Subject: Six-rotor crop-spraying drone for our hire fleet

Hello,

We hire out spraying equipment by the day to smallholders and village co-operatives. We want a battery-powered six-rotor drone that sprays crops, with 10 litres to a fill. We would take 500 a year.

With a full tank it must take off at no more than 25 kg, because our pilots' licences stop there, and it must fly for 10 minutes on a charge. From 2 m above the crop it should cover a strip at least 3 m wide and put out at least 3 litres a minute. It has to hold its height over uneven crops, warn of obstacles ahead and behind, and give the pilot a forward view, also at dusk. It must run on two of the packs that we already stock and charge: 22.2 V, 16 Ah, 200 x 80 x 70 mm, 1.9 kg each, rated 15C with 30C peaks, with a QS8 socket in one end.

It travels in small pickups. One person must be able to pack it up without tools and without loose pieces to lose. Packed, it should stand on its own feet within 850 mm square and 750 mm high, and stay packed on rough tracks.

Our customers are not gentle. Count on landings at three times the full weight, and on the spray gear hitting banks and stumps. They fill from buckets, so the filler needs a clear opening of at least 70 mm, and grit must not reach the nozzles. Pesticide, fertiliser and dust get everywhere, and the drone is washed down every evening. Our depots must be able to change blades, legs and spray gear with ordinary hand tools.

The maker we have in mind has machining, welding, sheet metal and assembly in house, and regular suppliers of mouldings, forgings, castings, extrusions, fibre composites, textiles, rubber, springs and electronics.

Regards,
Fleet manager

The designer's answer:

**What it has to lift**

At 25 kg each of the six rotors carries 25 x 9.81 / 6 = 41 N in hover. I size the frame for three times that, 123 N per rotor, to cover gusts and hard climbs. The other large load is the landing: three times the weight over four legs is 184 N per foot.

The two packs in series give 44.4 V and 710 Wh. I plan on 3.2 kW in a loaded hover. Using 80% of the charge gives 710 x 0.8 / 3200 = 0.18 h, or 10.6 minutes. That leaves little in hand, so the propellers should be large.

**Packing two metres into a pickup**

With 24-inch propellers the rotors stand 702 mm from the centre, and 93 mm remains between neighbouring discs. The span is about 2.0 m, so the arms must fold.

Folding them sideways is the familiar way. My hinges sit 248 mm out and the rotors 454 mm beyond them. An arm turned a right angle sideways leaves its rotor √(248² + 454²) = 517 mm from the centre, which is over a metre across. Turning it further runs it into the next arm's hinge at the same height. I fold the arms down instead, like an umbrella, beside the tank and legs.

The legs must then be as tall as the arms are long. The arms stand 574 mm above the ground and the pins 547 mm, so a folded pod clears the ground by about 35 mm. This also limits the propeller. A 30-inch one would need its rotors about 855 mm out and, with the hinges at the same radius, the pins near 700 mm up. With 122 mm from pin to antenna top, the drone would pass 800 mm in height.

**A hinge that thrust holds shut**

Thrust puts 123 x 0.454 = 56 N m on each hinge. I place the pin 27 mm below the tube's axis and let the two halves meet on a long scarf above it, so lift presses the joint closed. With the contact about 38 mm above the pin, the force is 56 / 0.038 = 1.5 kN. On a 6 mm pin in double shear that is 26 MPa.

A threaded collar slides over both halves and wedges on a shared cone. It holds the arm in landings and handling, when thrust doesn't. Eleven turns by hand free the hinge. Even if it is unscrewed altogether, the collar stays on the arm, because it can't pass the arm clip. An O-ring drags on it against vibration. A disc spring on the pin gives about 3 N m of friction, close to the pod's own weight moment (0.7 kg x 9.81 x 0.454), so a freed arm sinks rather than drops.

**Arms and body**

The arms are 30 x 1 mm tube in 7075-T6. The worst place is the inner stub, where it leaves its clamp: 123 x 0.506 = 62 N m on a section modulus of 639 mm³, or 97 MPa. Across the rivet holes it is about 110 MPa even if the hinge casting carried nothing, and perhaps three times that at a hole's edge, against a yield near 500.

Carbon tube would save about 0.3 kg over all six arms. But carbon touching aluminium castings, wet with fertiliser, corrodes the castings, and hired arms get dented and clamped by strangers. I stay with aluminium and pay for it in mass.

The stubs lie in cast clamps between two 1.5 mm 6061 plates, 40 mm apart. The clamps, six spacers and sixteen pillars over the leg flanges tie the plates into a box. The middle holds the power board, with one plug per arm. A vacuum-formed ASA canopy covers it all. Foam closes it against the bottom plate and round each arm.

**Rotors**

An ideal 609 mm disc needs about 310 W for 41 N, so a real one needs about 500 W. At 4,000 rpm that is 1.2 N m. The motor is rated at 1.2 N m and peaks at 3 N m, so a full-load hover uses its whole rating, with nothing in hand until the tank empties after about three minutes of spraying. Motor temperature in that hover is to be measured before release, and a larger motor fitted if it runs too hot. Each winding therefore holds a thermistor, and each controller is a type that reads it and reports back over its signal lead, so that the pilot is warned in time to land; this costs one more lead in each pod. At peak torque I expect about 103 N from these blades, which is 2.5 times hover.

The shaft runs in two sealed 698 bearings. The blades pivot on bushes, straighten under their own pull and swing inward for packing. Each motor's controller is potted into the finned lower half of its pod, so only two supply wires and a signal lead run down each arm. A loose coil in the tube feeds the length that folding draws.

**Tank, legs and spray line**

The tank hangs between the legs, about 210 mm below the body, with the packs strapped on top of it where they slide out to the rear. At 500 a year a hollow HDPE tank suits rotational moulding, and the outer parts of its floor slope towards a sump.

The legs splay 21 degrees, which puts the skids 646 mm apart. If the skids slide freely, 184 N gives 66 N across the leg. Over 523 mm that is 34.5 N m, or 128 MPa in a 20 x 1 mm tube.

Liquid passes a 30-mesh basket, a strainer, the pump, an 80-mesh filter and a flow meter, then runs up the front legs and out under four arms. The nozzles hang from the side and rear pods only, which keeps spray behind the camera and front radar. The outer two are about 1.5 m apart. Each rod has a rubber link with 8 mm between its tube ends, so it bends when struck, and a friction pivot that lets it lie along the arm.

**Making and building it**

Six arms make 3,000 a year of each hinge half and pod half, enough for die casting in A380. That asks for draft and cored bores. The hinge halves are then machined where tube and pin fit. Blades, clips and collars are moulded in glass-filled nylon. Plates and brackets are laser cut, and legs and skids are sawn tube. Motors' active parts, pump, nozzles, radars, camera and avionics are bought.

Each arm is built and wired on the bench, then clamped to the bottom plate and plugged in before the top plate goes on. The tank comes up from below with pump and tray already fitted. The main leads run bound side by side so that their fields largely cancel at the compass. The main plug under the body is the isolator; there is no stop button, and the pilot disarms by radio.

**Against the brief**

The lighter build, a catch for the front arms and thicker legs are still missing from the model that follows, and hold up its release.

- 25 kg with 10 litres: missed. The budget is 15 kg dry, but my piece-by-piece estimate is 16.4 kg, which leaves 8.6 litres at 25 kg. At least 1.4 kg must go, plus what the thicker legs (0.16 kg) and the front arms' catch add, and more if the first drone built weighs above the estimate. The castings, plates and tank are too thin already to give it all, so it must come from everything but the packs, about an eighth of 16.4 - 3.8 = 12.6 kg, with each piece checked for strength; carbon arms would give only 0.3 kg of it.
- 10 minutes: to be tested. It is 10.6 on paper, but six rotors at 500 W leave only 0.2 kW of the 3.2 for losses in motors and controllers. With a likelier 0.5 kW lost, a hover on a full tank lasts 710 x 0.8 / 3500 = 0.16 h, or 9.7 minutes. But spraying empties the tank in three, and at 16.4 kg the power falls to (16.4 / 25)^1.5 = 53%. Ten minutes then take (3 x 3.5 + 7 x 1.9) / 60 = 0.40 kWh of the 0.57 at hand.
- 3 litres a minute: four nozzles at 0.85 make 3.4. The pump gives 5 with open outlets, so its flow under pressure is to be tested.
- 3 m strip: to be tested in the rotors' wash.
- Height holding, obstacle warning and forward view: radars, camera and lamps are fitted, to be tested in flight.
- Your packs: met, two side by side between padded stops. Hover draws about 3500 / 44.4 = 79 A and full throttle 300 A, against their 240 A steady and 480 A peak. The QS8 plugs are the tighter limit, at 110 A steady and 300 A peak, so the controllers must be set to draw less than 50 A each.
- Packing by hand, nothing loose: met, though it takes six collars of eleven turns.
- Packed size: met, at 684 mm across the skid sleeves, roughly 700 mm front to back and 669 mm high, within your 850 and 750.
- Staying packed: not met yet at the front, to be tested at the sides and rear. Side and rear arms snap onto balls on the tank; the front pair relies on weight and friction, and is the weak spot. Each g of horizontal jolt puts up to about 3.1 N m on a hinge whose friction holds 3, so these arms need a catch on the tank, which isn't in the model yet.
- Hard landings: to be tested. A level one gives 128 MPa, but two legs alone would see 256, close to 6061's yield of about 276. I expect the legs to bend first, so their wall must grow to 1.5 mm. That brings the 256 down to 184 and adds 0.16 kg.
- Struck spray gear: to be tested.
- Filler: met, 81 mm clear inside the basket against the 70 you ask.
- Grit: met for anything coarser than 0.18 mm, the mesh of the line filter. Finer dust goes on to the nozzles and out through their tips, for which 50 mesh is usually fine enough.
- Chemicals and washing: to be tested. The pods drain and are not sealed; their electronics are potted.
- Hand tools: met. A blade takes six screws, and a spray rod comes off complete with one bolt. A leg takes eight: its top bolt, the tank clamp's screw and the six bolts of its skid, which must come off first, plus new cable ties on three of the four. Changing only its rubber link takes pincers and new ear clips. A whole arm needs the top plate off, which is a longer depot job.

design.py (build123d, millimetres) builds the pieces and their assembly, and ends with product, the parts list, where each made piece names the folder of its shop programs. Its other words: bodies: what moves as one, the first standing still; joins: how the copies of a body hold; joints: a tree, each at 0 in the pose drawn; stops: copies that meet at the end of a range; followers: pushed along until they touch; cables: drawn only; order: each copy with the way it comes from, and how far; show: about six seconds of the product at work; limbs: a latch, tab or flap that bends as part of its piece; carries: the load of its use; yearly: how many are made in a year; spec: the ratings, loads, sizes and flows of such a product; drives: what moves each axis; tools: tool points with their payload; balances: it walks, flies, swims or balances. Part 1 of 4:

FILE: design.py
"""Six-rotor crop sprayer, 10 litres, with arms that fold down. The filler cap is at the front (-y)."""
import functools
import math

from build123d import *


def sin(a):
    return math.sin(math.radians(a))


def cos(a):
    return math.cos(math.radians(a))


def tan(a):
    return math.tan(math.radians(a))


def corners(x, y, at=(0, 0)):
    return [(at[0] + i * x, at[1] + j * y) for i, j in ((1, 1), (-1, 1), (-1, -1), (1, -1))]


def around(spots, angles):
    return [(x * cos(a) - y * sin(a), x * sin(a) + y * cos(a)) for a in angles for x, y in spots]


# ---------------------------------------------------------------- sizes
# Heights count from the plane of the arms, radii from the middle of the body.
M3_CLEAR, M3_CLOSE, M4_CLEAR, M4_CLOSE = 3.4, 3.2, 4.5, 4.2
LEAD_IN, RUBBER_GRIP, GROMMET_SQUEEZE = 0.5, 0.5, 0.35
ROTOR_R = 702
ARM_ANGLES = [0, 60, 120, 180, 240, 300]  # the first four carry nozzles
ARM_NAMES = ["left", "rear left", "rear right", "right", "front right", "front left"]
VALLEY_ANGLES = [a + 30 for a in ARM_ANGLES]
NOZZLES = 4
REARWARD = [1 if cos(a) > 0 else -1 for a in ARM_ANGLES]  # the side of each arm that its hose runs on
HUB_POSE = [-6, 57, 15, 22, 24, 67]  # heading of each hub; even arms turn anticlockwise
BLADE_POSE = [(4, -5), (3, -3), (1, -2), (-3, 3), (9, -9), (7, -6)]

# Body
PLATE_T, PLATE_GAP = 1.5, 40
PLATE_IN, PLATE_OUT = PLATE_GAP / 2, PLATE_GAP / 2 + PLATE_T
STAR = (225, 33, 186, 44)  # radius and half width of a lobe, then of a valley
TOP_INSET, BOTTOM_INSET, PLATE_CORNER = 7, 3, 6
WELL_D, KEY_HOLE = 130, 9  # ways for the power board and for a hexagon key
GROMMET_D, GROMMET_SPOTS = 22, [(0, -100), (0, 100)]
MAIN_WINDOW = (30, 17, 3)  # length, width, corner
SPACER_D, SPACER_TAP = 6, 8
SPACER_SPOTS = around([(147, 0)], VALLEY_ANGLES)
CLAMP_R, CLAMP_L, CLAMP_WALL, CLAMP_POST_D, CLAMP_BOLT, CLAMP_GAP = 173, 9, 2.5, 7.6, 18.5, 0.6
STUB_BOLT = CLAMP_R - CLAMP_BOLT
STUB_SPOTS, CLAMP_SPOTS = around([(STUB_BOLT, 0)], ARM_ANGLES), around(corners(CLAMP_BOLT, CLAMP_BOLT, (CLAMP_R, 0)), ARM_ANGLES)
PEG, PEG_POST_D, PEG_SPOTS = (3.2, 1.4), 5.5, around([(CLAMP_R, -CLAMP_BOLT), (CLAMP_R, CLAMP_BOLT)], ARM_ANGLES)
CLINCH_BODY, CLINCH_SHANK, HEAD_HOLE = (6.3, 1.5), (4.2, 0.9), 6.5  # self-clinching nut M3, and room for a bolt's head

# Canopy. A row: height, star, inset, lean of the skin from upright, setback of its corners
CANOPY_WALL, CANOPY_RIM, CANOPY_SHOULDER, CANOPY_DRAFT, ARCH_R = 1.5, -21, 31, 4, 22
CANOPY_SKIRT = [(CANOPY_RIM, STAR, 0, CANOPY_DRAFT, 5),
                (CANOPY_SHOULDER, STAR, (CANOPY_SHOULDER - CANOPY_RIM) * tan(CANOPY_DRAFT), 15, 5),
                (34.5, STAR, 5.5, 45, 5)]
CANOPY_DOME = [(36.5, STAR, 9, 70, 5), (47, (170, 27, 150, 38), 0, 73, 7), (57, (116, 22, 110, 26), 0, 78, 5),
               (64, (60, 9, 59, 11), 0, 85, 3), (66, (20, 3, 20, 3), 0, 89, 1.5)]
ANTENNA_AT, ANTENNA_PAD_D = (120, -75, 53), 30
SEAL_T, SEAL_W, SEAL_INSET = 3, 8, 0.7
ARCH_SEAL_R, ARCH_SEAL_T, ARCH_SEAL_FOOT, FOAM_SQUEEZE = 26, 4, 18.5, 1.2
CANOPY_WASHER = (9, 3.2, 0.8)  # ISO 7093 M3
TAB_ANGLES = [30, 150, 210, 330]  # canopy brackets
SHEET_T, SHEET_R = 2, 2
TAB_T, TAB_W, TAB_FOOT, TAB_RISE, TAB_SCREW, TAB_BOLT = 3, 22, 21, 20, 14, (15, 6)
TAB_R = STAR[2] - CANOPY_WALL / cos(CANOPY_DRAFT) - (PLATE_IN - CANOPY_RIM) * tan(CANOPY_DRAFT)
LOBE_R = STAR[0] - CANOPY_WALL / cos(CANOPY_DRAFT) + CANOPY_RIM * tan(CANOPY_DRAFT)
TAB_SPOTS = around([(TAB_R - TAB_BOLT[0], y) for y in (-TAB_BOLT[1], TAB_BOLT[1])], TAB_ANGLES)

# Arm and hinge; x counts outward from the hinge pin
TUBE_D, TUBE_WALL, GLUE_BORE = 30, 1, 30.1
HINGE_R, HINGE_DROP, HINGE_D = 248, 27, 39
SOCKET_DEPTH, THROAT_D, HOLLOW_D = 40, 27, (31, 32.4)
ROOT_BACK, ROOT_D, ROOT_STEP = -48, 34, -22
SCARF = ((0, -6), (42, 4))  # the halves meet on this slope
JOINT_GAP, CONE_START, CONE_SLOPE = 0.15, 26, 0.075
THREAD_D, THREAD_PITCH, THREAD_SPAN, RELIEF_X, SOCKET_D, SOCKET_END = 36, 1.5, (47, 73), 44, 34, 88
FORK_W, FORK_GAP, FORK_R, FORK_BACK, FORK_WEB = 22, 12.9, 7, -22, 3
LUG_W, LUG_R, LUG_END = 12, 6.6, 24
LUG_POCKET = (6, (8.5, -23.2), 4)  # diameter, place, web
PIN_D, PIN_PLAY, PIN_HEAD, PIN_THREAD, PIN_SLOT = 6, 0.04, (9.5, 2.5), 9, (1.5, 1.2)
PIN_STEP_D, PIN_PROUD, PIN_SHANK, PIN_WASHER = 8, 0.5, FORK_W + 1, (12, 4.3, 1.6)  # the locknut, at about 1 N m, sets the spring
PIN_STEP_L = PIN_PROUD + (FORK_W - LUG_W) / 2
HINGE_SPRING, HINGE_SPRING_FITTED, FRICTION_WASHER = (12.5, 6.2, 1), 1.05, (12, 6.2, 0.5)  # 1.2 high when free, it presses with 1250 N and holds 3 N m
RIVET_D, RIVET_SINK, ROOT_RIVET, SOCKET_RIVET = 3.2, 5.6, -38, 80  # two blind rivets back up each bonded tube
COLLAR_D, COLLAR_START, COLLAR_TAPER, COLLAR_END, COLLAR_NOSE_D = 44, 27, 77, 89, 38
COLLAR_BORE, COLLAR_THREAD, COLLAR_RELIEF = 34.4, (48, 72), 6  # leaves 4 to take up the cone
COLLAR_TURNS, COLLAR_OFF = 11, 42  # until the hinge is free, and until the collar is clear of the socket
COLLAR_CORD = 1.5  # an O-ring in the thread relief drags on the collar, so that it cannot shake loose
STUB_START = 145
STUB_L = HINGE_R + ROOT_BACK + SOCKET_DEPTH - STUB_START
ARM_WIRE, SIGNAL_LEAD, WIRE_WAY, SIGNAL_WAY, STUB_PLUG = 3.6, 2.5, (5.5, -2), (5, 5), (2, 6)  # 12 AWG; places in the stub; flange and plug
TUBE_START, TUBE_END = HINGE_R + SOCKET_END - SOCKET_DEPTH, ROTOR_R - 44
CLIP_RS = [470, 478, 478, 470, 470, 470]  # all hang plumb, as they must to meet the tank
CLIP_W, CLIP_WALL, CLIP_DROP, CLIP_WRAP, CLIP_BEAD = 26, 3, 48, 110, 5.6
CLIP_SLIT, CLIP_NECK, CLIP_SCREW = 2.4, 10, 24
CLIP_GRIP, CLIP_ROOT, CLIP_EYE, CLIP_EYE_AT = 0.2, (5.5, -32.5), (13, 9, 8), (19.5, -36)  # preload and root of a jaw; eye for the hose

# Pod; x counts outward from the rotor shaft
POD_PLAN = [(-46, 17), (-24, 25), (36, 25), (55, 22)]
POD_H, POD_WALL, POD_DRAFT, POD_CORNER, POD_EDGE = 17, 1.6, 3, 6, 3
SLEEVE_START, SLEEVE_END, SLEEVE_D, POD_RELIEF = -90, -41, 35, 0.4
EAR_D, EAR_H = 8, 6
RIVET_X, DRAIN_SPOT = -82, (44, 0)  # the rivet keeps the motor upright
SLEEVE_EARS, NOSE_EAR = [(-82, 20), (-54, 20)], (26, 28)
FIN_YS, FIN_SPAN, FIN_T, FIN_H = (13, 18), (-24, 42), 2, 4
LENS_SIZE, LENS_FLANGE, LENS_WALL, LENS_DROP = (26, 10, 5), (32, 13), 1.5, 7
LAMP_BOARD = (30, 12, 1)
ESC_SIZE, ESC_OUTLET, ESC_OUTLET_AT = (56, 34, 11), (8, 10, 20), (0, 11)

# Motor, size 6215; z counts from the top of the pod
BASE_D, BASE_RIM, BASE_PAD_D, BASE_PAD, PILOT_D, PILOT_H = 68, 2, 50, 4.5, 23, 1.5
TOWER_D, TOWER_H, STATOR_SEAT, STATOR_SEAT_D, TOWER_BORE = 24, 26, 9, 27, 17
BEARING, INNER_RING_D, BALL_D = (8, 19, 6), 11.5, 3.2  # 698, sealed (2RS): bore, outside, width
BEARING_ZS, BEARING_PRESS, BEARING_SLIP = (-0.5, TOWER_H - BEARING[2]), 0.01, 0.01
WAVE_WASHER = (18.7, 16, 0.8)  # as fitted under the upper bearing, which floats
MOTOR_SPOTS, LEAD_SPOT, LEAD_D = corners(13, 13), (-19, 0), 10
VENT_R, VENT_W, VENT_ARC, VENT_ANGLES = 28.5, 6, 56, (0, 90, 180, 270)
STATOR_D, STATOR_H, WINDING_H, SLOTS, MAGNETS, AIR_GAP = 62, 15, 3, 24, 28, 0.4
MOTOR_D, RING_BORE, RING_Z = 72, 68, 3
CAP_SPIGOT, CAP_SEAT, CAP_UNDER, CAP_RIM, CAP_TOP, CAP_FLAT_D, CAP_BORE = 25.5, 28, 31, 32.5, 36, 32, 65
SHAFT_FIT_D, SHAFT_PRESS, SHAFT_HEAD, SHAFT_END, SHAFT_TAP = 10, 0.025, (13, 2), 0, 9  # it ends inside the lower bearing, clear of the retainer
CAP_BOSS_D, CAP_BOSS_TOP = 14, CAP_TOP + 6  # it lengthens the fit on the shaft and centres the hub
RETAINER, BEARING_SPACER = (11, 2), (11, 8.1)
BEARING_GAP = BEARING_ZS[1] - BEARING_ZS[0] - BEARING[2]
CAP_VENT_D, CAP_VENTS = 10, around([(24, 0)], (55, 90, 125, 235, 270, 305))

# Propeller, 24 x 8 inch
HUB_W, HUB_T, HUB_BLOCK, HUB_CAP_T, PIVOT_R, HUB_SPOTS = 26, 4, 20, 2.5, 25, corners(7, 7)
ROOT_T, BLADE_ROOT_D, ROOT_BOSS_D, ROOT_WEB = 10, 29, 21, 5.5  # a blade pulls 2.6 kN at 6500 rpm
WASHER_T, WASHER_D, BUSH_D, BUSH_PLAY = 0.5, 22, 12, 0.2
BUSH_SEAT, HUB_SPIGOT = (8, 3), (7.9, 2.5)  # each bush stands on a tapped spigot of the hub: diameter, and depth or height
ROOT_TONGUE = (46, 9, 3)  # the eye fades into the aerofoil: length, then width and thickness at its end
DISC_SPRING, SPRING_FITTED = (20, 10.2, 0.5), 0.85  # 1.15 high when free, it presses with 210 N
SPRING_Z = HUB_T + ROOT_T + 2 * WASHER_T
HUB_H = SPRING_Z + SPRING_FITTED
BLADE_EDGE, BLADE_SWING = 1, 94
# A row: distance from the pivot, leading edge, trailing edge, pitch angle, thickness, camber
BLADE_ROWS = [(5, 12, -11, 0, 4.6, 0), (16, 14, -13, 2, 5.2, 0), (31, 15, -21, 12, 5.2, 0.3), (48, 16, -32, 20, 4.7, 0.9),
              (70, 17, -37, 19, 4.1, 1.2), (102, 17, -35, 15, 3.5, 1.2), (140, 16, -31, 11, 3.1, 1), (180, 14, -26, 9, 2.8, 0.8),
              (220, 11, -22, 7.5, 2.4, 0.6), (252, 7, -19, 6.5, 2, 0.4), (270, 2, -17, 6, 1.7, 0.3), (279.5, -5, -15, 6, 1.4, 0.1)]

# Nozzle rod; lengths count down from its pivot
ROD_PIVOT, ROD_SPLAY = (6, 0, -33), 14
ROD_FOLD, ROD_YAW = 107, 14  # it folds up beside the arm, away from the hose
ROD_SPRING, ROD_SPRING_FITTED = (12, 4.2, 0.6), 0.7  # 1 high when free, it presses with 550 N and holds 1.3 N m
CLEVIS = (34, 19, 20, 1.5)  # length, width, height, wall
CLEVIS_SCREW = 13
LINK_SPAN, LINK_D, LINK_BORE = (19, 63), 22, 15
LINK_CLIPS, LINK_CLIP, LINK_GROOVE = (28, 54), (21, 0.6, 7), 3  # ear clips press the link into a groove in each tube
ROD_D, ROD_WALL, ROD_SPAN = 16, 1.5, (45, 156)
ROD_PITCH = 1  # M16 x 1, the nozzle's thread
KNUCKLE_L, KNUCKLE_WALL, KNUCKLE_MITRE = 37, 3, 10
NOZZLE_TOP, VALVE_AT, VALVE_L, NOZZLE_CAP_SPAN, NOZZLE_END = 140, 166, 43, (186, 212), 219
INLET_Y, INLET_MOUTH, INLET_STEM = 18.5, 144, 8  # behind the rod
HOSE_D, FITTING_D, COUPLING_SPAN, COUPLING_TURN = 8, 14, (598, 636), 20
SUCTION_D, HOSE_SEAT = 12, 11  # each hose goes so far into a push-in collet
HOSE_DROP = (SLEEVE_D + FITTING_D) / 2
TIE_BAND, LEG_TIES = (3.6, 1), (105, 175)

# Landing gear
LEG_D, LEG_WALL, LEG_TOP, LEG_SPLAY, SKID_DROP = 20, 1, (118, 100), 21, 555
LEG_RUN = (SKID_DROP - PLATE_OUT) / cos(LEG_SPLAY)
SKID_X, SKID_L = LEG_TOP[0] + LEG_RUN * sin(LEG_SPLAY), 604
FOOT_D, FOOT_BORE, FOOT_L, FOOT_Y = 38, 19, 50, 195
ARM_Z = SKID_DROP + FOOT_D / 2
LEG_SEAT, LEG_SOCKET_L, LEG_SOCKET_D, LEG_BORE, LEG_BOLT = 9, 48, 27, 20.1, 36
LEG_BOLT_SEAT = LEG_SOCKET_D / 2 - 0.6
FLANGE_T, FLANGE_SIDE, FLANGE_BOLT = 5, 39, 20
LEG_L = LEG_RUN - LEG_SEAT - LEG_D / 2
FLANGE_SPOTS = around([(FLANGE_BOLT, 0)], (0, 90, 180, 270))
LEG_SPOTS = [(x + u, y + v) for x, y in corners(*LEG_TOP) for u, v in FLANGE_SPOTS]
TEE_WALL, TEE_RUN, TEE_BRANCH, TEE_WEB, TEE_BOLT, TEE_GAP, TEE_BOSS = 3, 30, 52, 4, 19.5, 0.3, 13.5

# Tank; z counts from its top
TANK_Z, TANK_DEPTH, TANK_WALL, TANK_EDGE, TANK_TO_LEG = -233, 108, 3, 12, 25
TANK_SIDE = LEG_TOP[0] + (-TANK_Z - PLATE_OUT) * tan(LEG_SPLAY) - TANK_TO_LEG / cos(LEG_SPLAY)
TANK_PLAN = [(46, -268), (154, -198), (196, -124), (196, 126), (130, 162)]
# A facet: a point and a normal
TANK_FLANK, TANK_SHOULDER = ((TANK_SIDE, 0, 0), (cos(LEG_SPLAY), 0, sin(LEG_SPLAY))), ((172, -100, 0), (42, -32, 85))
TANK_BACK = ((0, TANK_PLAN[-1][1], 0), (0, 1, 0))
TANK_FACETS = [TANK_FLANK, TANK_SHOULDER,
               ((192, 0, -50), (1, 0, -2)), ((0, 162, -42), (0, 3, -4)), ((0, -268, -52), (0, -3, -10))]  # funnel bottom
FILLER_Y, NOSE_D, NOSE_DEPTH = -216, 160, 64
SWAGE_YS, SWAGE_R, SWAGE_DEPTH = (-22, 56), 14, 5  # grooves that stiffen the top
SUMP_Y, SUMP_D, SUMP_DEPTH, OUTLET_D = -35, (76, 44), 9, 22
BOSS_D, BOSS_TOP_D, BOSS_H, STUD_L = 18, 14, 7, 6  # bosses with M4 inserts are spin-welded onto the unbroken wall
KNOB_RISE = 20  # side and rear arms fold past plumb, and snap onto balls whose centres stand so far off the tank
FRONT_FOLD = 81.75  # the front arms stop short of plumb: their weight and the hinge's friction keep their clips on the tank
HOLDER_DOWN, HOLDER_L, HOLDER_WALL, HOLDER_FOOT, HOLDER_BOLT, HOLDER_PINCH, HOLDER_SLIT, HOLDER_EAR = 29, 24, 3, 46, 17, 17, 2, 4.5
NECK_HOLE, NECK_BORE, NECK_FLANGE, NECK_D, NECK_PITCH, NECK_THREAD = 94, 86, (108, 3), 100, 5, (10, 23)
BASKET_RIM, BASKET_D, BASKET_H = (89, 1.5), 84, 55
GASKET_T, GASKET_SQUEEZE, GASKET_D = 4, 1.2, (84, 94.6)  # closed-cell EPDM sponge
LID_D, LID_RIM, LID_T, LID_FLUTES, FLUTE_D, FLUTE_DEPTH, LID_RELIEF, BREATHER_D = 128, 5, 3, 12, 36, 3, 4, 8
LID_RINGS, LID_SPOKES, LID_TURNS = (17, 49), 6, 2.75
LID_UNDER = NECK_THREAD[1] + GASKET_T - GASKET_SQUEEZE
LID_THREAD = (NECK_THREAD[0], LID_UNDER - 1.2 - LID_RELIEF)

# Battery bay
TRAY_SIZE, TRAY_T, TRAY_LIP, TRAY_Y = (300, 186), 1.5, 12, 17
TRAY_SPOTS = corners(130, 70)
BATTERY, BATTERY_GAP, PAD_T = (200, 80, 70), 2, 3
STRAP_X, STRAP_W, STRAP_T = 80, 25, 1.2
STRAP_SLOT = (STRAP_W + 5, 3.5)
STRAP_SPOTS = corners(STRAP_X, BATTERY[1] + BATTERY_GAP / 2 + STRAP_SLOT[1] / 2)
TRAY_SLOT, TRAY_SLOT_SPOTS = (58, 12), [(x, y) for x in range(-66, 67, 22) for y in (-36, 36)]
TRAY_STOP_X, TRAY_STOP_W, TRAY_STOP_H, TRAY_STOP_GAP = BATTERY[0] / 2 + PAD_T, 100, 16, 2  # padded tabs that stop the packs endways

# Under the tank
DAMPER, DAMPER_SPOTS = (12, 10), corners(62, 47, (0, -11))
DECK_SIZE, DECK_Y, DECK_HOLE = (164, 196), 28, 40
DECK_Z = TANK_Z - TANK_DEPTH - BOSS_H - DAMPER[1] - SHEET_T
PUMP_AT, PUMP_DROP, PUMP_PORT, PUMP_FEET = (20, 86), 30, 40, corners(16, 32, (-25, 0))
METER_AT, METER_H, METER_DROP, METER_PORT, METER_FEET = (56, -11), 28, 16, 30, [(-18, 0), (18, 0)]
FILTER_AT, FILTER_H, FILTER_FEET = (70, 88), 60, around(METER_FEET, [90])
ALTIMETER_AT, ALTIMETER, ALTIMETER_FEET = (-52, -11), (56, 56, 16), [(0, -20), (0, 20)]
LEVEL_AT, LEVEL_BODY = (0, 25), (22, 10)

# Avionics
VOLTS, MOTOR_PEAK_A, THRUST = 44.4, 50, 123
BOARD_D, BOARD_T, STANDOFF_H = 120, 2, 8
BOARD_Z = -PLATE_IN + STANDOFF_H
BOARD_SPOTS = around([(30, 0)], TAB_ANGLES)
XT60, XT30, QS8, SIGNAL_PLUG = (16, 15.5, 8), (12, 10, 5), (25, 26, 13), (6, 48, 7)  # housings: length, width, height
XT60_PINS, XT30_PINS, QS8_PINS = (48, 7.2, 2.8), (51, 5, 1.8), (0, 13, 6.5)  # radius on the board, pitch, hole
XT60_LUGS, XT30_LUGS = (54, 13.5, 1.8), (56, 11, 1)  # anchors of the XT60PW and XT30PW sockets, likewise
AUX_ANGLES = [90, 270]  # pump, power module
SHELF_SIZE, SHELF_Y, SHELF_SPOTS, BOBBIN = (96, 52), -94, corners(40, 19), (10, 10)
SHELF_Z = PLATE_OUT + BOBBIN[1]
CONTROLLER, POWER_MODULE, RECEIVER = (54, 39, 15), (40, 54, 14), (52, 42, 14)
POWER_MODULE_AT, RECEIVER_AT = (-92, 0), (0, 95)
CONTROLLER_FEET, ANTENNA_FEET = [(-20, -10), (20, -10)], around([(16, 0)], (30, 150))  # each fits one way round only
STALK_D, STALK_H, STALK_FOOT, STALK_DISH, STALK_BORE, STALK_STUD = 13, 30, (26, 3), (39, 2), 6, (10, 11)
STALK_GASKET, STALK_WASHER, STALK_SEAT = (26, 20, 1), (25, 10.5, 1.5), 0.8
STALK_PIN, STALK_PIN_HOLE, STALK_PIN_SLIP, STALK_PIN_AT = (2, 5), 1.98, 2.1, (0, 8.5)  # it keeps the compass on its heading
ANTENNA, STALK_HOLE, STALK_PITCH = (74, 11), 10.5, 1
RADAR, RADAR_R, RADAR_Z, RADAR_ANGLES = (22, 68, 70), 194, 10, [270, 90]
RADAR_FLANGE, RADAR_LUGS = (70, 80, 4), corners(29, 37)
MOUNT_W, MOUNT_FOOT, MOUNT_RISE, MOUNT_BOLT, RADAR_SCREW = 50, 37, 56, (26, 15), 18
MOUNT_SPOTS = around([(RADAR_R - MOUNT_BOLT[0], y) for y in (-MOUNT_BOLT[1], MOUNT_BOLT[1])], RADAR_ANGLES)
CAMERA, CAMERA_Z, LAMP_X, LAMP_D, YOKE_W, YOKE_DROP = (104, 34, 30), -60, 37, 17, 20, 43
CAMERA_Y = MOUNT_BOLT[0] - RADAR_R
YOKE_Z = -PLATE_OUT - SHEET_T


# ---------------------------------------------------------------- sketches and features
def level(z):
    return Plane.XY.offset(z)


def profile(plane, points, radius=0):
    with BuildSketch(plane) as sketch:
        Polygon(*points, align=None)
        if radius:
            fillet(sketch.vertices(), radius)
    return sketch.sketch


def discs(plane, d, spots=((0, 0),), bore=0):
    with BuildSketch(plane) as sketch:
        with Locations(*spots):
            Circle(d / 2)
            if bore:
                Circle(bore / 2, mode=Mode.SUBTRACT)
    return sketch.sketch


def oblong(plane, length, width, radius=0, spots=((0, 0),)):
    with BuildSketch(plane) as sketch:
        with Locations(*spots):
            RectangleRounded(length, width, radius) if radius else Rectangle(length, width)
    return sketch.sketch


def slots(plane, length, width, spots=((0, 0),), angle=0):
    with BuildSketch(plane) as sketch:
        with Locations(*spots):
            SlotOverall(length, width, rotation=angle)
    return sketch.sketch


def bent(plane, middle, thickness, radius):
    """The edge of a bent sheet, from the corners of its middle line."""
    with BuildSketch(plane) as sketch:
        with BuildLine():
            FilletPolyline(*middle, radius=radius + thickness / 2)
        trace(line_width=thickness)
    return sketch.sketch


def holes(plane, d, spots=((0, 0),), reach=60):
    """Holes that reach as far to both sides of the plane."""
    extrude(discs(plane, d, spots), reach, both=True, mode=Mode.SUBTRACT)


def collet(mouth, hose):
    """A push-in socket for a hose, behind the plane of its mouth."""
    extrude(discs(mouth, hose + FITTING_D - HOSE_D), -HOSE_SEAT - 0.5)
    extrude(discs(mouth, hose), -HOSE_SEAT, mode=Mode.SUBTRACT)


def shifted(spots, by):
    return [(x + by[0], y + by[1]) for x, y in spots]


def both_sides(spots):
    return [(x, side * y) for x, y in spots for side in (-1, 1)]


def inset(points, by):
    """An anticlockwise polygon with each side moved inward."""
    moved = []
    for before, here, after in zip(points[-1:] + points[:-1], points, points[1:] + points[:1]):
        a, b = (Vector(here) - Vector(before)).normalized(), (Vector(after) - Vector(here)).normalized()
        step = Vector(0, 0, 1).cross(a + b) * (by / (1 + a.dot(b)))
        moved.append((here[0] + step.X, here[1] + step.Y))
    return moved


def star(sizes, by=0):
    lobe, lobe_half, valley, valley_half = sizes
    sector = both_sides([(lobe, lobe_half)]) + around(both_sides([(valley, valley_half)]), VALLEY_ANGLES[:1])
    return inset(around(sector, ARM_ANGLES), by)


def ring(d, bore, height):
    with BuildPart() as part:
        extrude(discs(Plane.XY, d, bore=bore), height)
    return part.part


# ---------------------------------------------------------------- body
TOP_HOLES = {M3_CLEAR: CLAMP_SPOTS + PEG_SPOTS + SPACER_SPOTS + TAB_SPOTS + shifted(SHELF_SPOTS, (0, SHELF_Y)), M4_CLEAR: LEG_SPOTS,
             HEAD_HOLE: STUB_SPOTS, KEY_HOLE: MOUNT_SPOTS}
BOTTOM_HOLES = {M3_CLEAR: PEG_SPOTS + SPACER_SPOTS + BOARD_SPOTS, M4_CLEAR: LEG_SPOTS + MOUNT_SPOTS, CLINCH_SHANK[0]: STUB_SPOTS + CLAMP_SPOTS}


def make_top_plate():
    with BuildPart() as plate:
        extrude(profile(Plane.XY, star(STAR, TOP_INSET), PLATE_CORNER), PLATE_T)
        holes(Plane.XY, WELL_D)
        for d, spots in TOP_HOLES.items():
            holes(Plane.XY, d, spots)
    return plate.part


def make_bottom_plate():
    with BuildPart() as plate:
        extrude(profile(Plane.XY, star(STAR, BOTTOM_INSET), PLATE_CORNER), PLATE_T)
        extrude(oblong(Plane.XY, *MAIN_WINDOW), PLATE_T, mode=Mode.SUBTRACT)
        holes(Plane.XY, GROMMET_D, GROMMET_SPOTS)
        for d, spots in BOTTOM_HOLES.items():
            holes(Plane.XY, d, spots)
    return plate.part


def make_spacer():
    with BuildPart() as spacer:
        extrude(discs(Plane.XY, SPACER_D), PLATE_GAP)
        for z in (0, PLATE_GAP):
            holes(level(z), 3, reach=SPACER_TAP)
    return spacer.part


CLAMP_POSTS = [(x, y) for x in (-CLAMP_BOLT, CLAMP_BOLT) for y in (-CLAMP_BOLT, 0, CLAMP_BOLT)]


def make_root_clamp():
    """Two half collars on posts, with webs between them that pass the arm's moment into the plate. Two pegs locate it there."""
    joint, height = level(CLAMP_GAP / 2), PLATE_IN - CLAMP_GAP / 2
    with BuildPart() as clamp:
        extrude(oblong(joint, CLAMP_L, PLATE_GAP, spots=[(-CLAMP_BOLT, 0), (CLAMP_BOLT, 0)]), height, taper=1.5)
        extrude(discs(Plane.YZ, TUBE_D + 2 * CLAMP_WALL), 2 * CLAMP_BOLT, both=True, mode=Mode.INTERSECT)
        extrude(oblong(joint, 2 * CLAMP_BOLT, CLAMP_WALL, spots=both_sides([(0, CLAMP_BOLT)])), height, taper=1.5)
        extrude(discs(joint, CLAMP_POST_D, CLAMP_POSTS), height, taper=1.5)
        extrude(discs(joint, PEG_POST_D, both_sides([(0, CLAMP_BOLT)])), height, taper=1.5)
        extrude(discs(level(PLATE_IN), PEG[0], both_sides([(0, CLAMP_BOLT)])), PEG[1], taper=10)
        holes(Plane.YZ, TUBE_D)
        extrude(discs(level(PLATE_IN), M3_CLOSE, CLAMP_POSTS), -height, taper=-1, mode=Mode.SUBTRACT)
    return clamp.part


def canopy_section(row, wall):
    z, sizes, by, lean, setback = row
    points = [Vector(p) for p in star(sizes, by + wall * cos(lean))]
    ends = [(p + (a - p).normalized() * setback, p, p + (b - p).normalized() * setback)
            for a, p, b in zip(points[-1:] + points[:-1], points, points[1:] + points[:1])]
    with BuildSketch(level(z - wall * sin(lean))) as section:
        with BuildLine():
            for corner, following in zip(ends, ends[1:] + ends[:1]):
                Bezier(*corner)
                Line(corner[2], following[0])
        make_face()
    return section.sketch


@functools.cache
def canopy_body(wall):
    """The canopy as a solid, so far under its skin."""
    x, y, z = ANTENNA_AT
    with BuildPart() as body:
        loft([canopy_section(row, wall) for row in CANOPY_SKIRT + CANOPY_DOME[:1]], ruled=True)
        loft([canopy_section(row, wall) for row in CANOPY_DOME])
        with Locations((x, y, z - wall)):
            top = ANTENNA_PAD_D / 2 - wall * tan(22.5)
            Cone(top + 14, top, 14, align=(Align.CENTER, Align.CENTER, Align.MAX))
    return body.part


SKIRT_FACE = Plane((0, 0, 0), x_dir=(0, 1, 0), z_dir=(cos(CANOPY_DRAFT), 0, -sin(CANOPY_DRAFT)))
TAB_PLACES = [Rot(0, 0, a) * Pos(TAB_R, 0, PLATE_IN) * Rot(180, 0, 0) for a in TAB_ANGLES]  # the brackets hang from the top plate
CANOPY_FIXINGS = [Plane(place * SKIRT_FACE.location * Pos(0, TAB_SCREW)) for place in TAB_PLACES]


def make_canopy():
    skin, room = canopy_body(0), canopy_body(CANOPY_WALL)
    with BuildPart() as canopy:
        add(skin)
        add(room, mode=Mode.SUBTRACT)
        lobes = [Plane.YZ.rotated((0, 0, angle)).offset(STAR[0] + 1) for angle in ARM_ANGLES]
        arches = [slots(lobe, 6 * ARCH_R, 2 * ARCH_R, [(0, -2 * ARCH_R)], 90) for lobe in lobes]
        stalk = discs(level(ANTENNA_AT[2] + 1), STALK_HOLE, [ANTENNA_AT[:2]])
        pin = discs(level(ANTENNA_AT[2] + 1), STALK_PIN_SLIP, shifted([STALK_PIN_AT], ANTENNA_AT))
        screws = [discs(face.offset(CANOPY_WALL + 1), M4_CLEAR) for face in CANOPY_FIXINGS]
        extrude([sketch.face() for sketch in (*arches, *screws, stalk, pin)], -9, mode=Mode.SUBTRACT)
    return canopy.part


def make_canopy_seal():
    """It overhangs the bottom plate, and the canopy's skirt squeezes it all round."""
    with BuildPart() as seal:
        extrude(profile(Plane.XY, star(STAR, SEAL_INSET), PLATE_CORNER), SEAL_T)
        extrude(profile(Plane.XY, star(STAR, SEAL_INSET + SEAL_W), PLATE_CORNER), SEAL_T, mode=Mode.SUBTRACT)
    return seal.part


def make_arch_seal():
    """It grips the neck of a hinge, and closes the canopy's arch from inside."""
    with BuildPart() as seal:
        with BuildSketch():
            with BuildLine():
                crown = CenterArc((0, 0), ARCH_SEAL_R, 0, 180)
                Polyline(crown @ 1, (-ARCH_SEAL_R, -ARCH_SEAL_FOOT), (ARCH_SEAL_R, -ARCH_SEAL_FOOT), crown @ 0)
            make_face()
            Circle(ROOT_D / 2 - FOAM_SQUEEZE, mode=Mode.SUBTRACT)
        extrude(amount=ARCH_SEAL_T)
    return seal.part


def make_socket_seal():
    """It grips the main socket, and closes the window round it."""
    with BuildPart() as seal:
        extrude(oblong(Plane.XY, MAIN_WINDOW[0] + SEAL_W, MAIN_WINDOW[1] + SEAL_W, PLATE_CORNER), SEAL_T)
        extrude(profile(Plane.XY, shifted(inset(plug_key(QS8), FOAM_SQUEEZE), (0, -QS8[2] / 2))), SEAL_T, mode=Mode.SUBTRACT)
    return seal.part


TAB_LINE = [(-TAB_FOOT, TAB_T / 2), (-TAB_T / 2 * tan(45 - CANOPY_DRAFT / 2), TAB_T / 2),
            (TAB_RISE * sin(CANOPY_DRAFT) - TAB_T / 2 * cos(CANOPY_DRAFT), TAB_RISE * cos(CANOPY_DRAFT) + TAB_T / 2 * sin(CANOPY_DRAFT))]


def make_canopy_bracket():
    with BuildPart() as bracket:
        extrude(bent(Plane.XZ, TAB_LINE, TAB_T, TAB_T), TAB_W / 2, both=True)
        holes(Plane.XY, 3, both_sides([(-TAB_BOLT[0], TAB_BOLT[1])]), TAB_T)
        holes(SKIRT_FACE, 3, [(0, TAB_SCREW)], 2 * TAB_T)
    return bracket.part


# ---------------------------------------------------------------- arms
def arm_tube(length, cross_holes):
    with BuildPart() as tube:
        extrude(discs(Plane.YZ, TUBE_D, bore=TUBE_D - 2 * TUBE_WALL), length)
        for d, x in cross_holes:
            holes(Plane.XY, d, [(x, 0)])
    return tube.part


STUB_HOLES = [(RIVET_D, HINGE_R + ROOT_RIVET - STUB_START), (M3_CLOSE, STUB_BOLT - STUB_START)]
TUBE_HOLES = [(RIVET_D, HINGE_R + SOCKET_RIVET - TUBE_START), (RIVET_D, ROTOR_R + RIVET_X - TUBE_START)]


def make_arm_stub():
    return arm_tube(STUB_L, STUB_HOLES)


def make_arm_tube():
    return arm_tube(TUBE_END - TUBE_START, TUBE_HOLES)


def cone(x):
    """A point of the locking cone that both hinge halves and the collar share."""
    return x, HINGE_D / 2 - (x - CONE_START) * CONE_SLOPE


def scarf_side(side):
    """All that lies outboard of the root (1), or inboard of the socket (-1)."""
    (x0, z0), (x1, z1) = SCARF
    gap = -side * JOINT_GAP
    rise, far = gap * (z1 - z0) / (x1 - x0), side * 120
    return profile(Plane.XZ, [(x0 + gap, -HINGE_D), (x0 + gap, z0 + rise), (x1 + gap, z1 + rise), (x1 + gap, HINGE_D), (far, HINGE_D), (far, -HINGE_D)])


def fork_room(side):
    """The gap between the fork's cheeks, outboard (1) or inboard (-1) of the web that ties them."""
    x = -FORK_R if side > 0 else -FORK_R - FORK_WEB
    floor = oblong(Plane.YZ.offset(x), FORK_GAP, 20, spots=[(0, -HINGE_DROP + FORK_R - 10)])
    mouth = oblong(Plane.YZ.offset(x + side * 44), FORK_GAP + 0.9, 20.9, spots=[(0, -HINGE_DROP + FORK_R - 10)])
    return [floor, mouth]


def root_notch():
    with BuildPart() as notch:
        extrude(scarf_side(1), HINGE_D, both=True)
        split(bisect_by=level(-HINGE_D / 2 - 0.3))
    return notch.part


def hinge_root_casting():
    seat, cored, notch = ROOT_BACK + SOCKET_DEPTH, GLUE_BORE / 2 - 0.3, root_notch()
    with BuildPart() as root:
        with BuildSketch(Plane.XZ):
            with BuildLine():
                Polyline((0, -HINGE_DROP + FORK_R), (-1, -HINGE_DROP + FORK_R), (-1, -12), (FORK_BACK, -12), (FORK_BACK, -HINGE_DROP),
                         (FORK_BACK + FORK_R, -HINGE_DROP - FORK_R), (0, -HINGE_DROP - FORK_R))
                CenterArc((0, -HINGE_DROP), FORK_R, -90, 180)
            make_face()
        extrude(amount=FORK_W / 2, both=True, taper=1.5)
        revolve(profile(Plane.XY, [(ROOT_BACK, 0), (ROOT_BACK, ROOT_D / 2), (ROOT_STEP - 2, ROOT_D / 2), (ROOT_STEP, HINGE_D / 2),
                                   cone(CONE_START), cone(SCARF[1][0]), (SCARF[1][0], 0)]), Axis.X)
        revolve(profile(Plane.XY, [(ROOT_BACK, 0), (ROOT_BACK, cored), (seat, cored - SOCKET_DEPTH * tan(1.5)), (seat, THROAT_D / 2), (seat + 3, THROAT_D / 2 + 0.2),
                                   (seat + 5, HOLLOW_D[0] / 2), (SCARF[1][0], HOLLOW_D[1] / 2), (SCARF[1][0], 0)]), Axis.X, mode=Mode.SUBTRACT)
        add(notch, mode=Mode.SUBTRACT)
        for side in (1, -1):
            loft(fork_room(side), mode=Mode.SUBTRACT)
    return root.part


def tube_seat(mouth, way):
    """Half section of the bore that a tube is bonded into."""
    r, floor = GLUE_BORE / 2, mouth + way * SOCKET_DEPTH
    return profile(Plane.XY, [(mouth, 0), (mouth, r + LEAD_IN), (mouth + way * LEAD_IN, r), (floor, r), (floor, 0)])


def rivet_hole(x, d):
    """Half section of a hole through a neck, countersunk at both ends."""
    mouth = [(x + RIVET_D / 2, (d + RIVET_D - RIVET_SINK) / 2), (x + RIVET_SINK / 2 + 1, d / 2 + 1), (x, d / 2 + 1)]
    return profile(Plane.XZ, mouth + [(u, -z) for u, z in mouth[::-1]])


def make_hinge_root():
    casting = hinge_root_casting()
    with BuildPart() as root:
        add(casting)
        revolve(tube_seat(ROOT_BACK, 1), Axis.X, mode=Mode.SUBTRACT)
        holes(Plane.XZ, PIN_D, [(0, -HINGE_DROP)])
        extrude(discs(Plane.XZ, PIN_STEP_D, [(0, -HINGE_DROP)]), FORK_W, mode=Mode.SUBTRACT)
        revolve(rivet_hole(ROOT_RIVET, ROOT_D), Axis((ROOT_RIVET, 0, 0), (0, 0, 1)), mode=Mode.SUBTRACT)
    return root.part


def hinge_socket_body(spigot):
    """The moving half, with this half section for the end that takes tube and collar."""
    seat = SOCKET_END - SOCKET_DEPTH
    with BuildPart() as socket:
        revolve(profile(Plane.XY, [(0, HOLLOW_D[1] / 2), (0, HINGE_D / 2), cone(CONE_START), cone(RELIEF_X), *spigot, (seat, THROAT_D / 2),
                                   (RELIEF_X - 1, THROAT_D / 2 + 0.2), (RELIEF_X - 4, HOLLOW_D[0] / 2)]), Axis.X)
        extrude(scarf_side(-1), HINGE_D, both=True, mode=Mode.SUBTRACT)
        with BuildSketch(Plane.XZ):
            with BuildLine():
                under = -HOLLOW_D[1] / 2 - 0.5
                Polyline((0, -HINGE_DROP - LUG_R), (2, -HINGE_DROP - LUG_R), (LUG_END, -HINGE_D / 2 - 0.5), (LUG_END, under),
                         (2.5, under), (2, -HINGE_DROP + LUG_R), (0, -HINGE_DROP + LUG_R))
                CenterArc((0, -HINGE_DROP), LUG_R, 90, 180)
            make_face()
        extrude(amount=LUG_W / 2, both=True, taper=1.5)
        pocket_d, (x, z), web = LUG_POCKET
        for side in (-1, 1):
            extrude(discs(Plane((x, side * web / 2, z), z_dir=(0, side, 0)), pocket_d), (LUG_W - web) / 2, taper=-3, mode=Mode.SUBTRACT)
            extrude(discs(Plane((0, 0, -HINGE_DROP), z_dir=(0, side, 0)), PIN_D - 1.4), LUG_W / 2, taper=-3, mode=Mode.SUBTRACT)
    return socket.part


def make_hinge_socket():
    plain, crest, (start, end) = SOCKET_D / 2, THREAD_D / 2, THREAD_SPAN
    body = hinge_socket_body([(RELIEF_X, plain), (start, plain), (start, crest), (end, crest), (end + 1, plain),
                              (SOCKET_END - LEAD_IN, plain), (SOCKET_END, plain - LEAD_IN), (SOCKET_END, THROAT_D / 2)])
    with BuildPart() as socket:
        add(body)
        revolve(tube_seat(SOCKET_END, -1), Axis.X, mode=Mode.SUBTRACT)
        holes(Plane.XZ, PIN_D, [(0, -HINGE_DROP)])
        revolve(rivet_hole(SOCKET_RIVET, SOCKET_D), Axis((SOCKET_RIVET, 0, 0), (0, 0, 1)), mode=Mode.SUBTRACT)
    return socket.part


PIN_RELIEF = (3.1, 1.1)


def make_hinge_pin():
    """Its step slides in the near cheek and clamps the lug against the far one, so that the nut bends neither."""
    r, (head_d, head_h), end = (PIN_D - PIN_PLAY) / 2, PIN_HEAD, -FORK_W - PIN_THREAD
    step, neck, thread = (PIN_STEP_D - PIN_PLAY) / 2, PIN_RELIEF[0] / 2, -PIN_SHANK - PIN_RELIEF[1]
    with BuildPart() as pin:
        revolve(profile(Plane.XZ, [(0, head_h), (head_d / 2, head_h), (head_d / 2, 0), (step, 0), (step, -PIN_STEP_L),
                                   (r, -PIN_STEP_L), (r, 0.3 - PIN_SHANK), (r - 0.3, -PIN_SHANK),
                                   (neck, -PIN_SHANK), (neck, thread), (2, thread), (2, end + LEAD_IN), (2 - LEAD_IN, end), (0, end)]))
        extrude(oblong(level(head_h), 2 * head_d, PIN_SLOT[0]), -PIN_SLOT[1], mode=Mode.SUBTRACT)
    return pin.part


COLLAR_SKIN = [(COLLAR_END, COLLAR_NOSE_D / 2), (COLLAR_TAPER, COLLAR_D / 2 - 0.6), (COLLAR_START, COLLAR_D / 2),
               cone(COLLAR_START), cone(SCARF[1][0]), (COLLAR_THREAD[0], THREAD_D / 2 + 0.2)]


def make_lock_collar():
    (start, end), groove = COLLAR_THREAD, THREAD_D / 2 + 0.2
    with BuildPart() as collar:
        revolve(profile(Plane.XY, [*COLLAR_SKIN, (start, THREAD_D / 2), (end, THREAD_D / 2), (end, groove), (end + COLLAR_RELIEF, groove),
                                   (end + COLLAR_RELIEF, COLLAR_BORE / 2), (COLLAR_END, COLLAR_BORE / 2)]), Axis.X)
    return collar.part


def arm_clip_moulding():
    """A split ring on the arm, an eye for the hose, and two jaws that snap over a ball on the tank; about 15 N at the pod frees them."""
    half, r, lean = CLIP_W / 2, TUBE_D / 2, 0.7
    bead, (eye_d, eye_bore, eye_w) = r + CLIP_BEAD / 2 - CLIP_GRIP, CLIP_EYE
    y, z = bead * sin(CLIP_WRAP), bead * cos(CLIP_WRAP)
    with BuildPart() as clip:
        extrude(discs(Plane.YZ, TUBE_D + 2 * CLIP_WALL, [(0, 0), (0, -CLIP_DROP)]), half, taper=lean)
        extrude(oblong(Plane.YZ, CLIP_NECK, CLIP_DROP, spots=[(0, -CLIP_DROP / 2)]), half, taper=lean)
        extrude(discs(Plane.YZ, eye_d, [CLIP_EYE_AT]), eye_w / 2, taper=lean)
        with Locations(Plane.YZ * Pos(*CLIP_EYE_AT, eye_w / 4)):
            Cone(eye_bore / 2, eye_bore / 2 + eye_w / 2 * tan(lean), eye_w / 2, mode=Mode.SUBTRACT)
        for drop in (0, CLIP_DROP):
            with Locations(Plane.YZ * Pos(0, -drop, half / 2)):
                Cone(r, r + half * tan(lean), half, mode=Mode.SUBTRACT)
        extrude(profile(Plane.YZ, [(0, -CLIP_DROP), (-3 * y, 3 * z - CLIP_DROP), (3 * y, 3 * z - CLIP_DROP)]), half, both=True, mode=Mode.SUBTRACT)
        extrude(discs(Plane.YZ, CLIP_BEAD, [(-y, z - CLIP_DROP), (y, z - CLIP_DROP)]), half, taper=lean)
        loft([oblong(Plane.YZ.offset(x), CLIP_SLIT + 2 * x * tan(lean), CLIP_DROP, spots=[(0, -CLIP_DROP / 2)]) for x in (0, half)], mode=Mode.SUBTRACT)
        mirror(about=Plane.YZ)
    return clip.part


def make_arm_clip():
    moulding = arm_clip_moulding()
    with BuildPart() as clip:
        add(moulding)
        holes(Plane.XZ, M3_CLEAR, [(0, -CLIP_SCREW)])
    return clip.part


# ---------------------------------------------------------------- pods
POD_OUTLINE = [(x, -y) for x, y in POD_PLAN] + POD_PLAN[::-1]
CLEVIS_SPOTS = shifted(around([(-CLEVIS_SCREW, 0), (CLEVIS_SCREW, 0)], [-ROD_YAW, ROD_YAW]), ROD_PIVOT)  # for a rod of either hand


@functools.cache
def pod_shell():
    """What both halves of a pod share, rim down on z = 0."""
    with BuildPart() as room:
        extrude(profile(Plane.XY, inset(POD_OUTLINE, POD_WALL), POD_CORNER - POD_WALL), POD_H - POD_WALL, taper=POD_DRAFT)
        fillet(room.edges().group_by(Axis.Z)[-1], POD_EDGE - POD_WALL)
    with BuildPart() as sleeve:
        extrude(discs(Plane.YZ.offset(SLEEVE_START), SLEEVE_D), SLEEVE_END - SLEEVE_START)
        plan = oblong(Plane.XY, SLEEVE_END - SLEEVE_START, 2 * SLEEVE_D, spots=[((SLEEVE_START + SLEEVE_END) / 2, 0)])
        extrude(plan, SLEEVE_D, taper=2, mode=Mode.INTERSECT)
    with BuildPart() as shell:
        extrude(profile(Plane.XY, POD_OUTLINE, POD_CORNER), POD_H, taper=POD_DRAFT)
        fillet(shell.edges().group_by(Axis.Z)[-1], POD_EDGE)
        add(sleeve.part)
        for x, y in [*SLEEVE_EARS, NOSE_EAR]:
            extrude(slots(Plane.XY, 2 * y + EAR_D, EAR_D, [(x, 0)], 90), EAR_H, taper=POD_DRAFT)
        add(room.part, mode=Mode.SUBTRACT)
        revolve(profile(Plane.XY, [(SLEEVE_START, 0), (SLEEVE_START, TUBE_D / 2), (SLEEVE_END - 2.5, TUBE_D / 2),
                                   (SLEEVE_END + 6, TUBE_D / 2 - 2.5), (SLEEVE_END + 6, 0)]), Axis.X, mode=Mode.SUBTRACT)
    return shell.part


def pod_top_casting():
    shell = pod_shell()
    with BuildPart() as top:
        add(shell)
        # The rim is relieved along the sleeve, so that the screws draw it onto the tube
        extrude(oblong(Plane.XY, -SLEEVE_START, 80, spots=[(SLEEVE_START / 2, 0)]), POD_RELIEF, mode=Mode.SUBTRACT)
    return top.part


def make_pod_top():
    casting = pod_top_casting()
    with BuildPart() as top:
        add(casting)
        holes(Plane.XY, PILOT_D)
        holes(Plane.XY, RIVET_D, [(RIVET_X, 0)])
        holes(Plane.XY, LEAD_D, [LEAD_SPOT])
        holes(Plane.XY, M3_CLEAR, MOTOR_SPOTS + both_sides(SLEEVE_EARS))
        holes(Plane.XY, 3, both_sides([NOSE_EAR]))
    return top.part

def lamp_window():
    half, deep = LENS_SIZE[0] / 2 + 0.3, LENS_DROP + LENS_SIZE[1] / 2 + 0.4
    flare = half + deep * tan(POD_DRAFT)
    return profile(Plane.YZ.offset(POD_PLAN[-1][0]), [(-flare, 0), (flare, 0), (half, deep), (-half, deep)])


def pod_bottom_casting():
    """The speed controller's housing and heat sink; it is fitted rim up."""
    shell = pod_shell()
    with BuildPart() as bottom:
        add(shell)
        fins = both_sides([(sum(FIN_SPAN) / 2, y) for y in FIN_YS])
        extrude(slots(level(POD_H), FIN_SPAN[1] - FIN_SPAN[0], FIN_T, fins), FIN_H, taper=POD_DRAFT)
        pads = [(x, 0) for x, _ in CLEVIS_SPOTS[:2]]
        extrude(slots(level(POD_H), 2 * CLEVIS_SCREW * sin(ROD_YAW) + EAR_D, EAR_D, pads, 90), FIN_H, taper=POD_DRAFT)
        extrude(lamp_window(), 2 * POD_WALL, both=True, mode=Mode.SUBTRACT)
    return bottom.part


def make_pod_bottom():
    casting = pod_bottom_casting()
    with BuildPart() as bottom:
        add(casting)
        holes(Plane.XY, 3, both_sides(SLEEVE_EARS) + CLEVIS_SPOTS)
        holes(Plane.XY, M3_CLEAR, [DRAIN_SPOT, *both_sides([NOSE_EAR])])
    return bottom.part


def make_lamp_lens():
    length, width, height = LENS_SIZE
    with BuildPart() as lens:
        extrude(oblong(level(-LENS_WALL), *LENS_FLANGE, 2), LENS_WALL, taper=2)
        extrude(oblong(Plane.XY, length, width, 3), height, taper=2)
        fillet(lens.edges().group_by(Axis.Z)[-1], 1.5)
        extrude(oblong(level(-LENS_WALL), length - 2 * LENS_WALL, width - 2 * LENS_WALL, 1.5), height, taper=2, mode=Mode.SUBTRACT)
    return lens.part


def make_lamp_board():
    with BuildPart() as board:
        extrude(oblong(Plane.XY, *LAMP_BOARD[:2]), LAMP_BOARD[2])
    return board.part


# ---------------------------------------------------------------- motors and propellers
PILOT_R = PILOT_D / 2 - 0.05
BASE_TOP = [(TOWER_D / 2 - LEAD_IN, TOWER_H), (TOWER_D / 2 - 0.02, TOWER_H - LEAD_IN), (TOWER_D / 2 - 0.02, STATOR_SEAT), (STATOR_SEAT_D / 2, STATOR_SEAT),
            (STATOR_SEAT_D / 2, BASE_PAD), (BASE_PAD_D / 2, BASE_PAD), (BASE_PAD_D / 2, BASE_RIM), (BASE_D / 2, BASE_RIM)]
BASE_UNDER = [(PILOT_R - 0.3, -PILOT_H), (PILOT_R, 0.3 - PILOT_H), (PILOT_R, 0), (BASE_D / 2, 0)]


def bearing_seat(mouth, floor, play):
    r = (BEARING[1] + play) / 2
    return [(r + 0.3, mouth), (r, mouth + math.copysign(0.3, floor - mouth)), (r, floor), (TOWER_BORE / 2, floor)]


UPPER_SEAT = bearing_seat(TOWER_H, BEARING_ZS[1] - WAVE_WASHER[2], BEARING_SLIP)
LOWER_SEAT = bearing_seat(-PILOT_H, BEARING_ZS[0] + BEARING[2], -BEARING_PRESS)


def base_vents():
    with BuildSketch() as vents:
        for angle in VENT_ANGLES:
            with BuildLine(mode=Mode.PRIVATE) as middle:
                CenterArc((0, 0), VENT_R, angle - VENT_ARC / 2, VENT_ARC)
            SlotArc(middle.edge(), VENT_W)
    return vents.sketch


def make_motor_base():
    with BuildPart() as base:
        revolve(profile(Plane.XZ, BASE_TOP + BASE_UNDER[::-1] + LOWER_SEAT + UPPER_SEAT[::-1]))
        extrude(base_vents(), BASE_PAD, both=True, mode=Mode.SUBTRACT)
        holes(Plane.XY, 3, MOTOR_SPOTS)
        holes(Plane.XY, LEAD_D, [LEAD_SPOT])
    return base.part


def make_stator():
    with BuildPart() as stator:
        with BuildSketch():
            Circle(STATOR_D / 2)
            Circle(TOWER_D / 2, mode=Mode.SUBTRACT)
            with PolarLocations(STATOR_D / 2, SLOTS, 180 / SLOTS):
                Rectangle(4, 1.6, mode=Mode.SUBTRACT)
        extrude(amount=STATOR_H)
        with BuildSketch(level(-WINDING_H)):
            with PolarLocations(STATOR_D / 2 - 7.5, SLOTS):
                Rectangle(10, 4.4)
        extrude(amount=STATOR_H + 2 * WINDING_H)
    return stator.part


def make_magnet_ring():
    inner = STATOR_D / 2 + AIR_GAP
    with BuildPart() as rotor:
        extrude(discs(level(RING_Z), MOTOR_D, bore=RING_BORE), CAP_SEAT - RING_Z)
        with BuildSketch(level(STATOR_SEAT)):
            with PolarLocations(inner, MAGNETS):
                Rectangle(RING_BORE / 2 - inner + 0.1, 5.6, align=(Align.MIN, Align.CENTER))
        extrude(amount=STATOR_H)
    return rotor.part


SPIGOT_R, CAP_BOSS_R = RING_BORE / 2 - 0.02, CAP_BOSS_D / 2 - 0.03
CAP_CROWN = [(CAP_BOSS_R - 0.3, CAP_BOSS_TOP), (CAP_BOSS_R, CAP_BOSS_TOP - 0.3), (CAP_BOSS_R, CAP_TOP),
             (CAP_FLAT_D / 2, CAP_TOP), (MOTOR_D / 2 - 1, CAP_RIM), (MOTOR_D / 2, CAP_RIM - 1)]
CAP_EDGE = [(SPIGOT_R - 0.3, CAP_SPIGOT), (SPIGOT_R, CAP_SPIGOT + 0.3), (SPIGOT_R, CAP_SEAT), (MOTOR_D / 2, CAP_SEAT)]


def make_rotor_cap():
    """With its shaft and magnet ring it is balanced to G6.3, by putty in the recess."""
    r = SHAFT_FIT_D / 2
    with BuildPart() as cap:
        revolve(profile(Plane.XZ, [*CAP_CROWN, *CAP_EDGE[::-1], (CAP_BORE / 2, CAP_SPIGOT), (CAP_BORE / 2, CAP_UNDER),
                                   (r, CAP_UNDER), (r, CAP_BOSS_TOP - LEAD_IN), (r + LEAD_IN, CAP_BOSS_TOP)]))
        holes(Plane.XY, 3, HUB_SPOTS)
        holes(Plane.XY, CAP_VENT_D, CAP_VENTS)
    return cap.part


JOURNAL_R = (BEARING[0] + 0.004) / 2  # k5
FIT_R, HEAD_R = (SHAFT_FIT_D + SHAFT_PRESS) / 2, SHAFT_HEAD[0] / 2 - 0.03
SHAFT_LINE = [(JOURNAL_R - 0.3, SHAFT_END), (JOURNAL_R, SHAFT_END + 0.3), (JOURNAL_R, TOWER_H), (FIT_R - 0.3, TOWER_H), (FIT_R, TOWER_H + 0.8),
              (FIT_R, CAP_BOSS_TOP), (HEAD_R, CAP_BOSS_TOP), (HEAD_R, CAP_BOSS_TOP + SHAFT_HEAD[1])]


def make_rotor_shaft():
    """Its head takes the thrust."""
    with BuildPart() as shaft:
        revolve(profile(Plane.XZ, [(0, SHAFT_END), *SHAFT_LINE, (0, SHAFT_LINE[-1][1])]))
        holes(level(SHAFT_END), 4, reach=SHAFT_TAP)
    return shaft.part


PIVOT_SPOTS, HUB_L = [(PIVOT_R, 0), (-PIVOT_R, 0)], 2 * PIVOT_R + HUB_W


def make_hub():
    """Its two spigots take the blades' pull, and lengthen the threads of the blade screws."""
    with BuildPart() as hub:
        extrude(slots(Plane.XY, HUB_L, HUB_W), HUB_T)
        extrude(oblong(Plane.XY, HUB_BLOCK, HUB_W), HUB_H)
        extrude(discs(level(HUB_T), HUB_SPIGOT[0], PIVOT_SPOTS), HUB_SPIGOT[1])
        holes(Plane.XY, CAP_BOSS_D)
        chamfer(hub.edges().filter_by(GeomType.CIRCLE).group_by(Axis.Z)[0].sort_by(SortBy.RADIUS)[0], LEAD_IN)
        holes(Plane.XY, M3_CLEAR, HUB_SPOTS)
        holes(Plane.XY, 4, PIVOT_SPOTS)
    return hub.part


def make_hub_cap():
    with BuildPart() as cap:
        extrude(slots(Plane.XY, HUB_L, HUB_W), HUB_CAP_T)
        holes(Plane.XY, M3_CLEAR, HUB_SPOTS)
        holes(Plane.XY, M4_CLOSE, PIVOT_SPOTS)
    return cap.part


def make_shaft_retainer():
    return ring(RETAINER[0], M4_CLOSE, RETAINER[1])


def make_bearing_spacer():
    """The shaft screw clamps both inner rings through it, so that the balls carry none of its pull."""
    return ring(*BEARING_SPACER, BEARING_GAP)


BUSH_R, BUSH_NECK_R, BUSH_STEP = (BUSH_D - BUSH_PLAY) / 2, (DISC_SPRING[1] - BUSH_PLAY) / 2, SPRING_Z - HUB_T
BUSH_LINE = [(BUSH_NECK_R, HUB_H - HUB_T), (BUSH_NECK_R, BUSH_STEP), (BUSH_R, BUSH_STEP), (BUSH_R, 0)]


def make_blade_bush():
    """Its neck centres the disc spring."""
    r, depth = BUSH_SEAT[0] / 2, BUSH_SEAT[1]
    with BuildPart() as bush:
        revolve(profile(Plane.XZ, [(M4_CLOSE / 2, HUB_H - HUB_T), *BUSH_LINE, (r + LEAD_IN, 0), (r, LEAD_IN), (r, depth), (M4_CLOSE / 2, depth)]))
    return bush.part


def make_blade_washer():
    return ring(WASHER_D, BUSH_D, WASHER_T)


def blade_section(row):
    x, lead, trail, pitch, thick, camber = row
    points = []
    for step in range(-8, 9):
        u = 1 - cos(step * 90 / 8)
        half = (thick - BLADE_EDGE / 2) * 1.3 * math.sqrt(u) * (1 - u) + BLADE_EDGE / 2 * math.sqrt(u)
        y = lead + (trail - lead) * u
        points.append((y, y * tan(pitch) + 4 * camber * u * (1 - u) + math.copysign(half, step)))
    with BuildSketch(Plane.YZ.offset(x)) as section:
        with BuildLine():
            add(Edge.make_spline([Vector(p) for p in points], parameters=list(range(len(points)))))
            Line(points[-1], points[0])
        make_face()
    return section.sketch


def root_section(z):
    """The eye and its tongue, so far from the parting."""
    length, width, _ = ROOT_TONGUE
    with BuildSketch(level(z)) as section:
        r, half = (size / 2 - abs(z) * tan(2) for size in (BLADE_ROOT_D, width))
        lean = math.degrees(math.atan2(half, length) + math.acos(r / math.hypot(half, length)))
        with BuildLine():
            eye = CenterArc((0, 0), r, lean, 360 - 2 * lean)
            Polyline(eye @ 1, (length, -half), (length, half), eye @ 0)
        make_face()
    return section.sketch


@functools.cache
def make_blade_ccw():
    """Blades are weighed, and paired within 0.1 g."""
    r, (length, _, thick) = BLADE_ROOT_D / 2, ROOT_TONGUE
    with BuildPart() as root:
        loft([root_section(z) for z in (-ROOT_T, 0, ROOT_T)], ruled=True)
        flank = [(-2 * r, ROOT_WEB / 2), (1.5 * r, ROOT_WEB / 2), (length - 1, thick / 2)]
        extrude(profile(Plane.XZ, [(x, -z) for x, z in flank] + flank[::-1]), BLADE_ROOT_D, both=True, mode=Mode.INTERSECT)
    with BuildPart() as blade:
        loft([blade_section(row) for row in BLADE_ROWS])
        add(root.part)
        boss = [(0, ROOT_T / 2), (ROOT_BOSS_D / 2 - 0.2, ROOT_T / 2), (ROOT_BOSS_D / 2, 0)]
        revolve(profile(Plane.XZ, boss + [(x, -z) for x, z in boss[1::-1]]))
        holes(Plane.XY, BUSH_D)
    return blade.part


def make_blade_cw():
    other = make_blade_ccw()
    with BuildPart() as blade:
        mirror(other, about=Plane.XZ)
    return blade.part
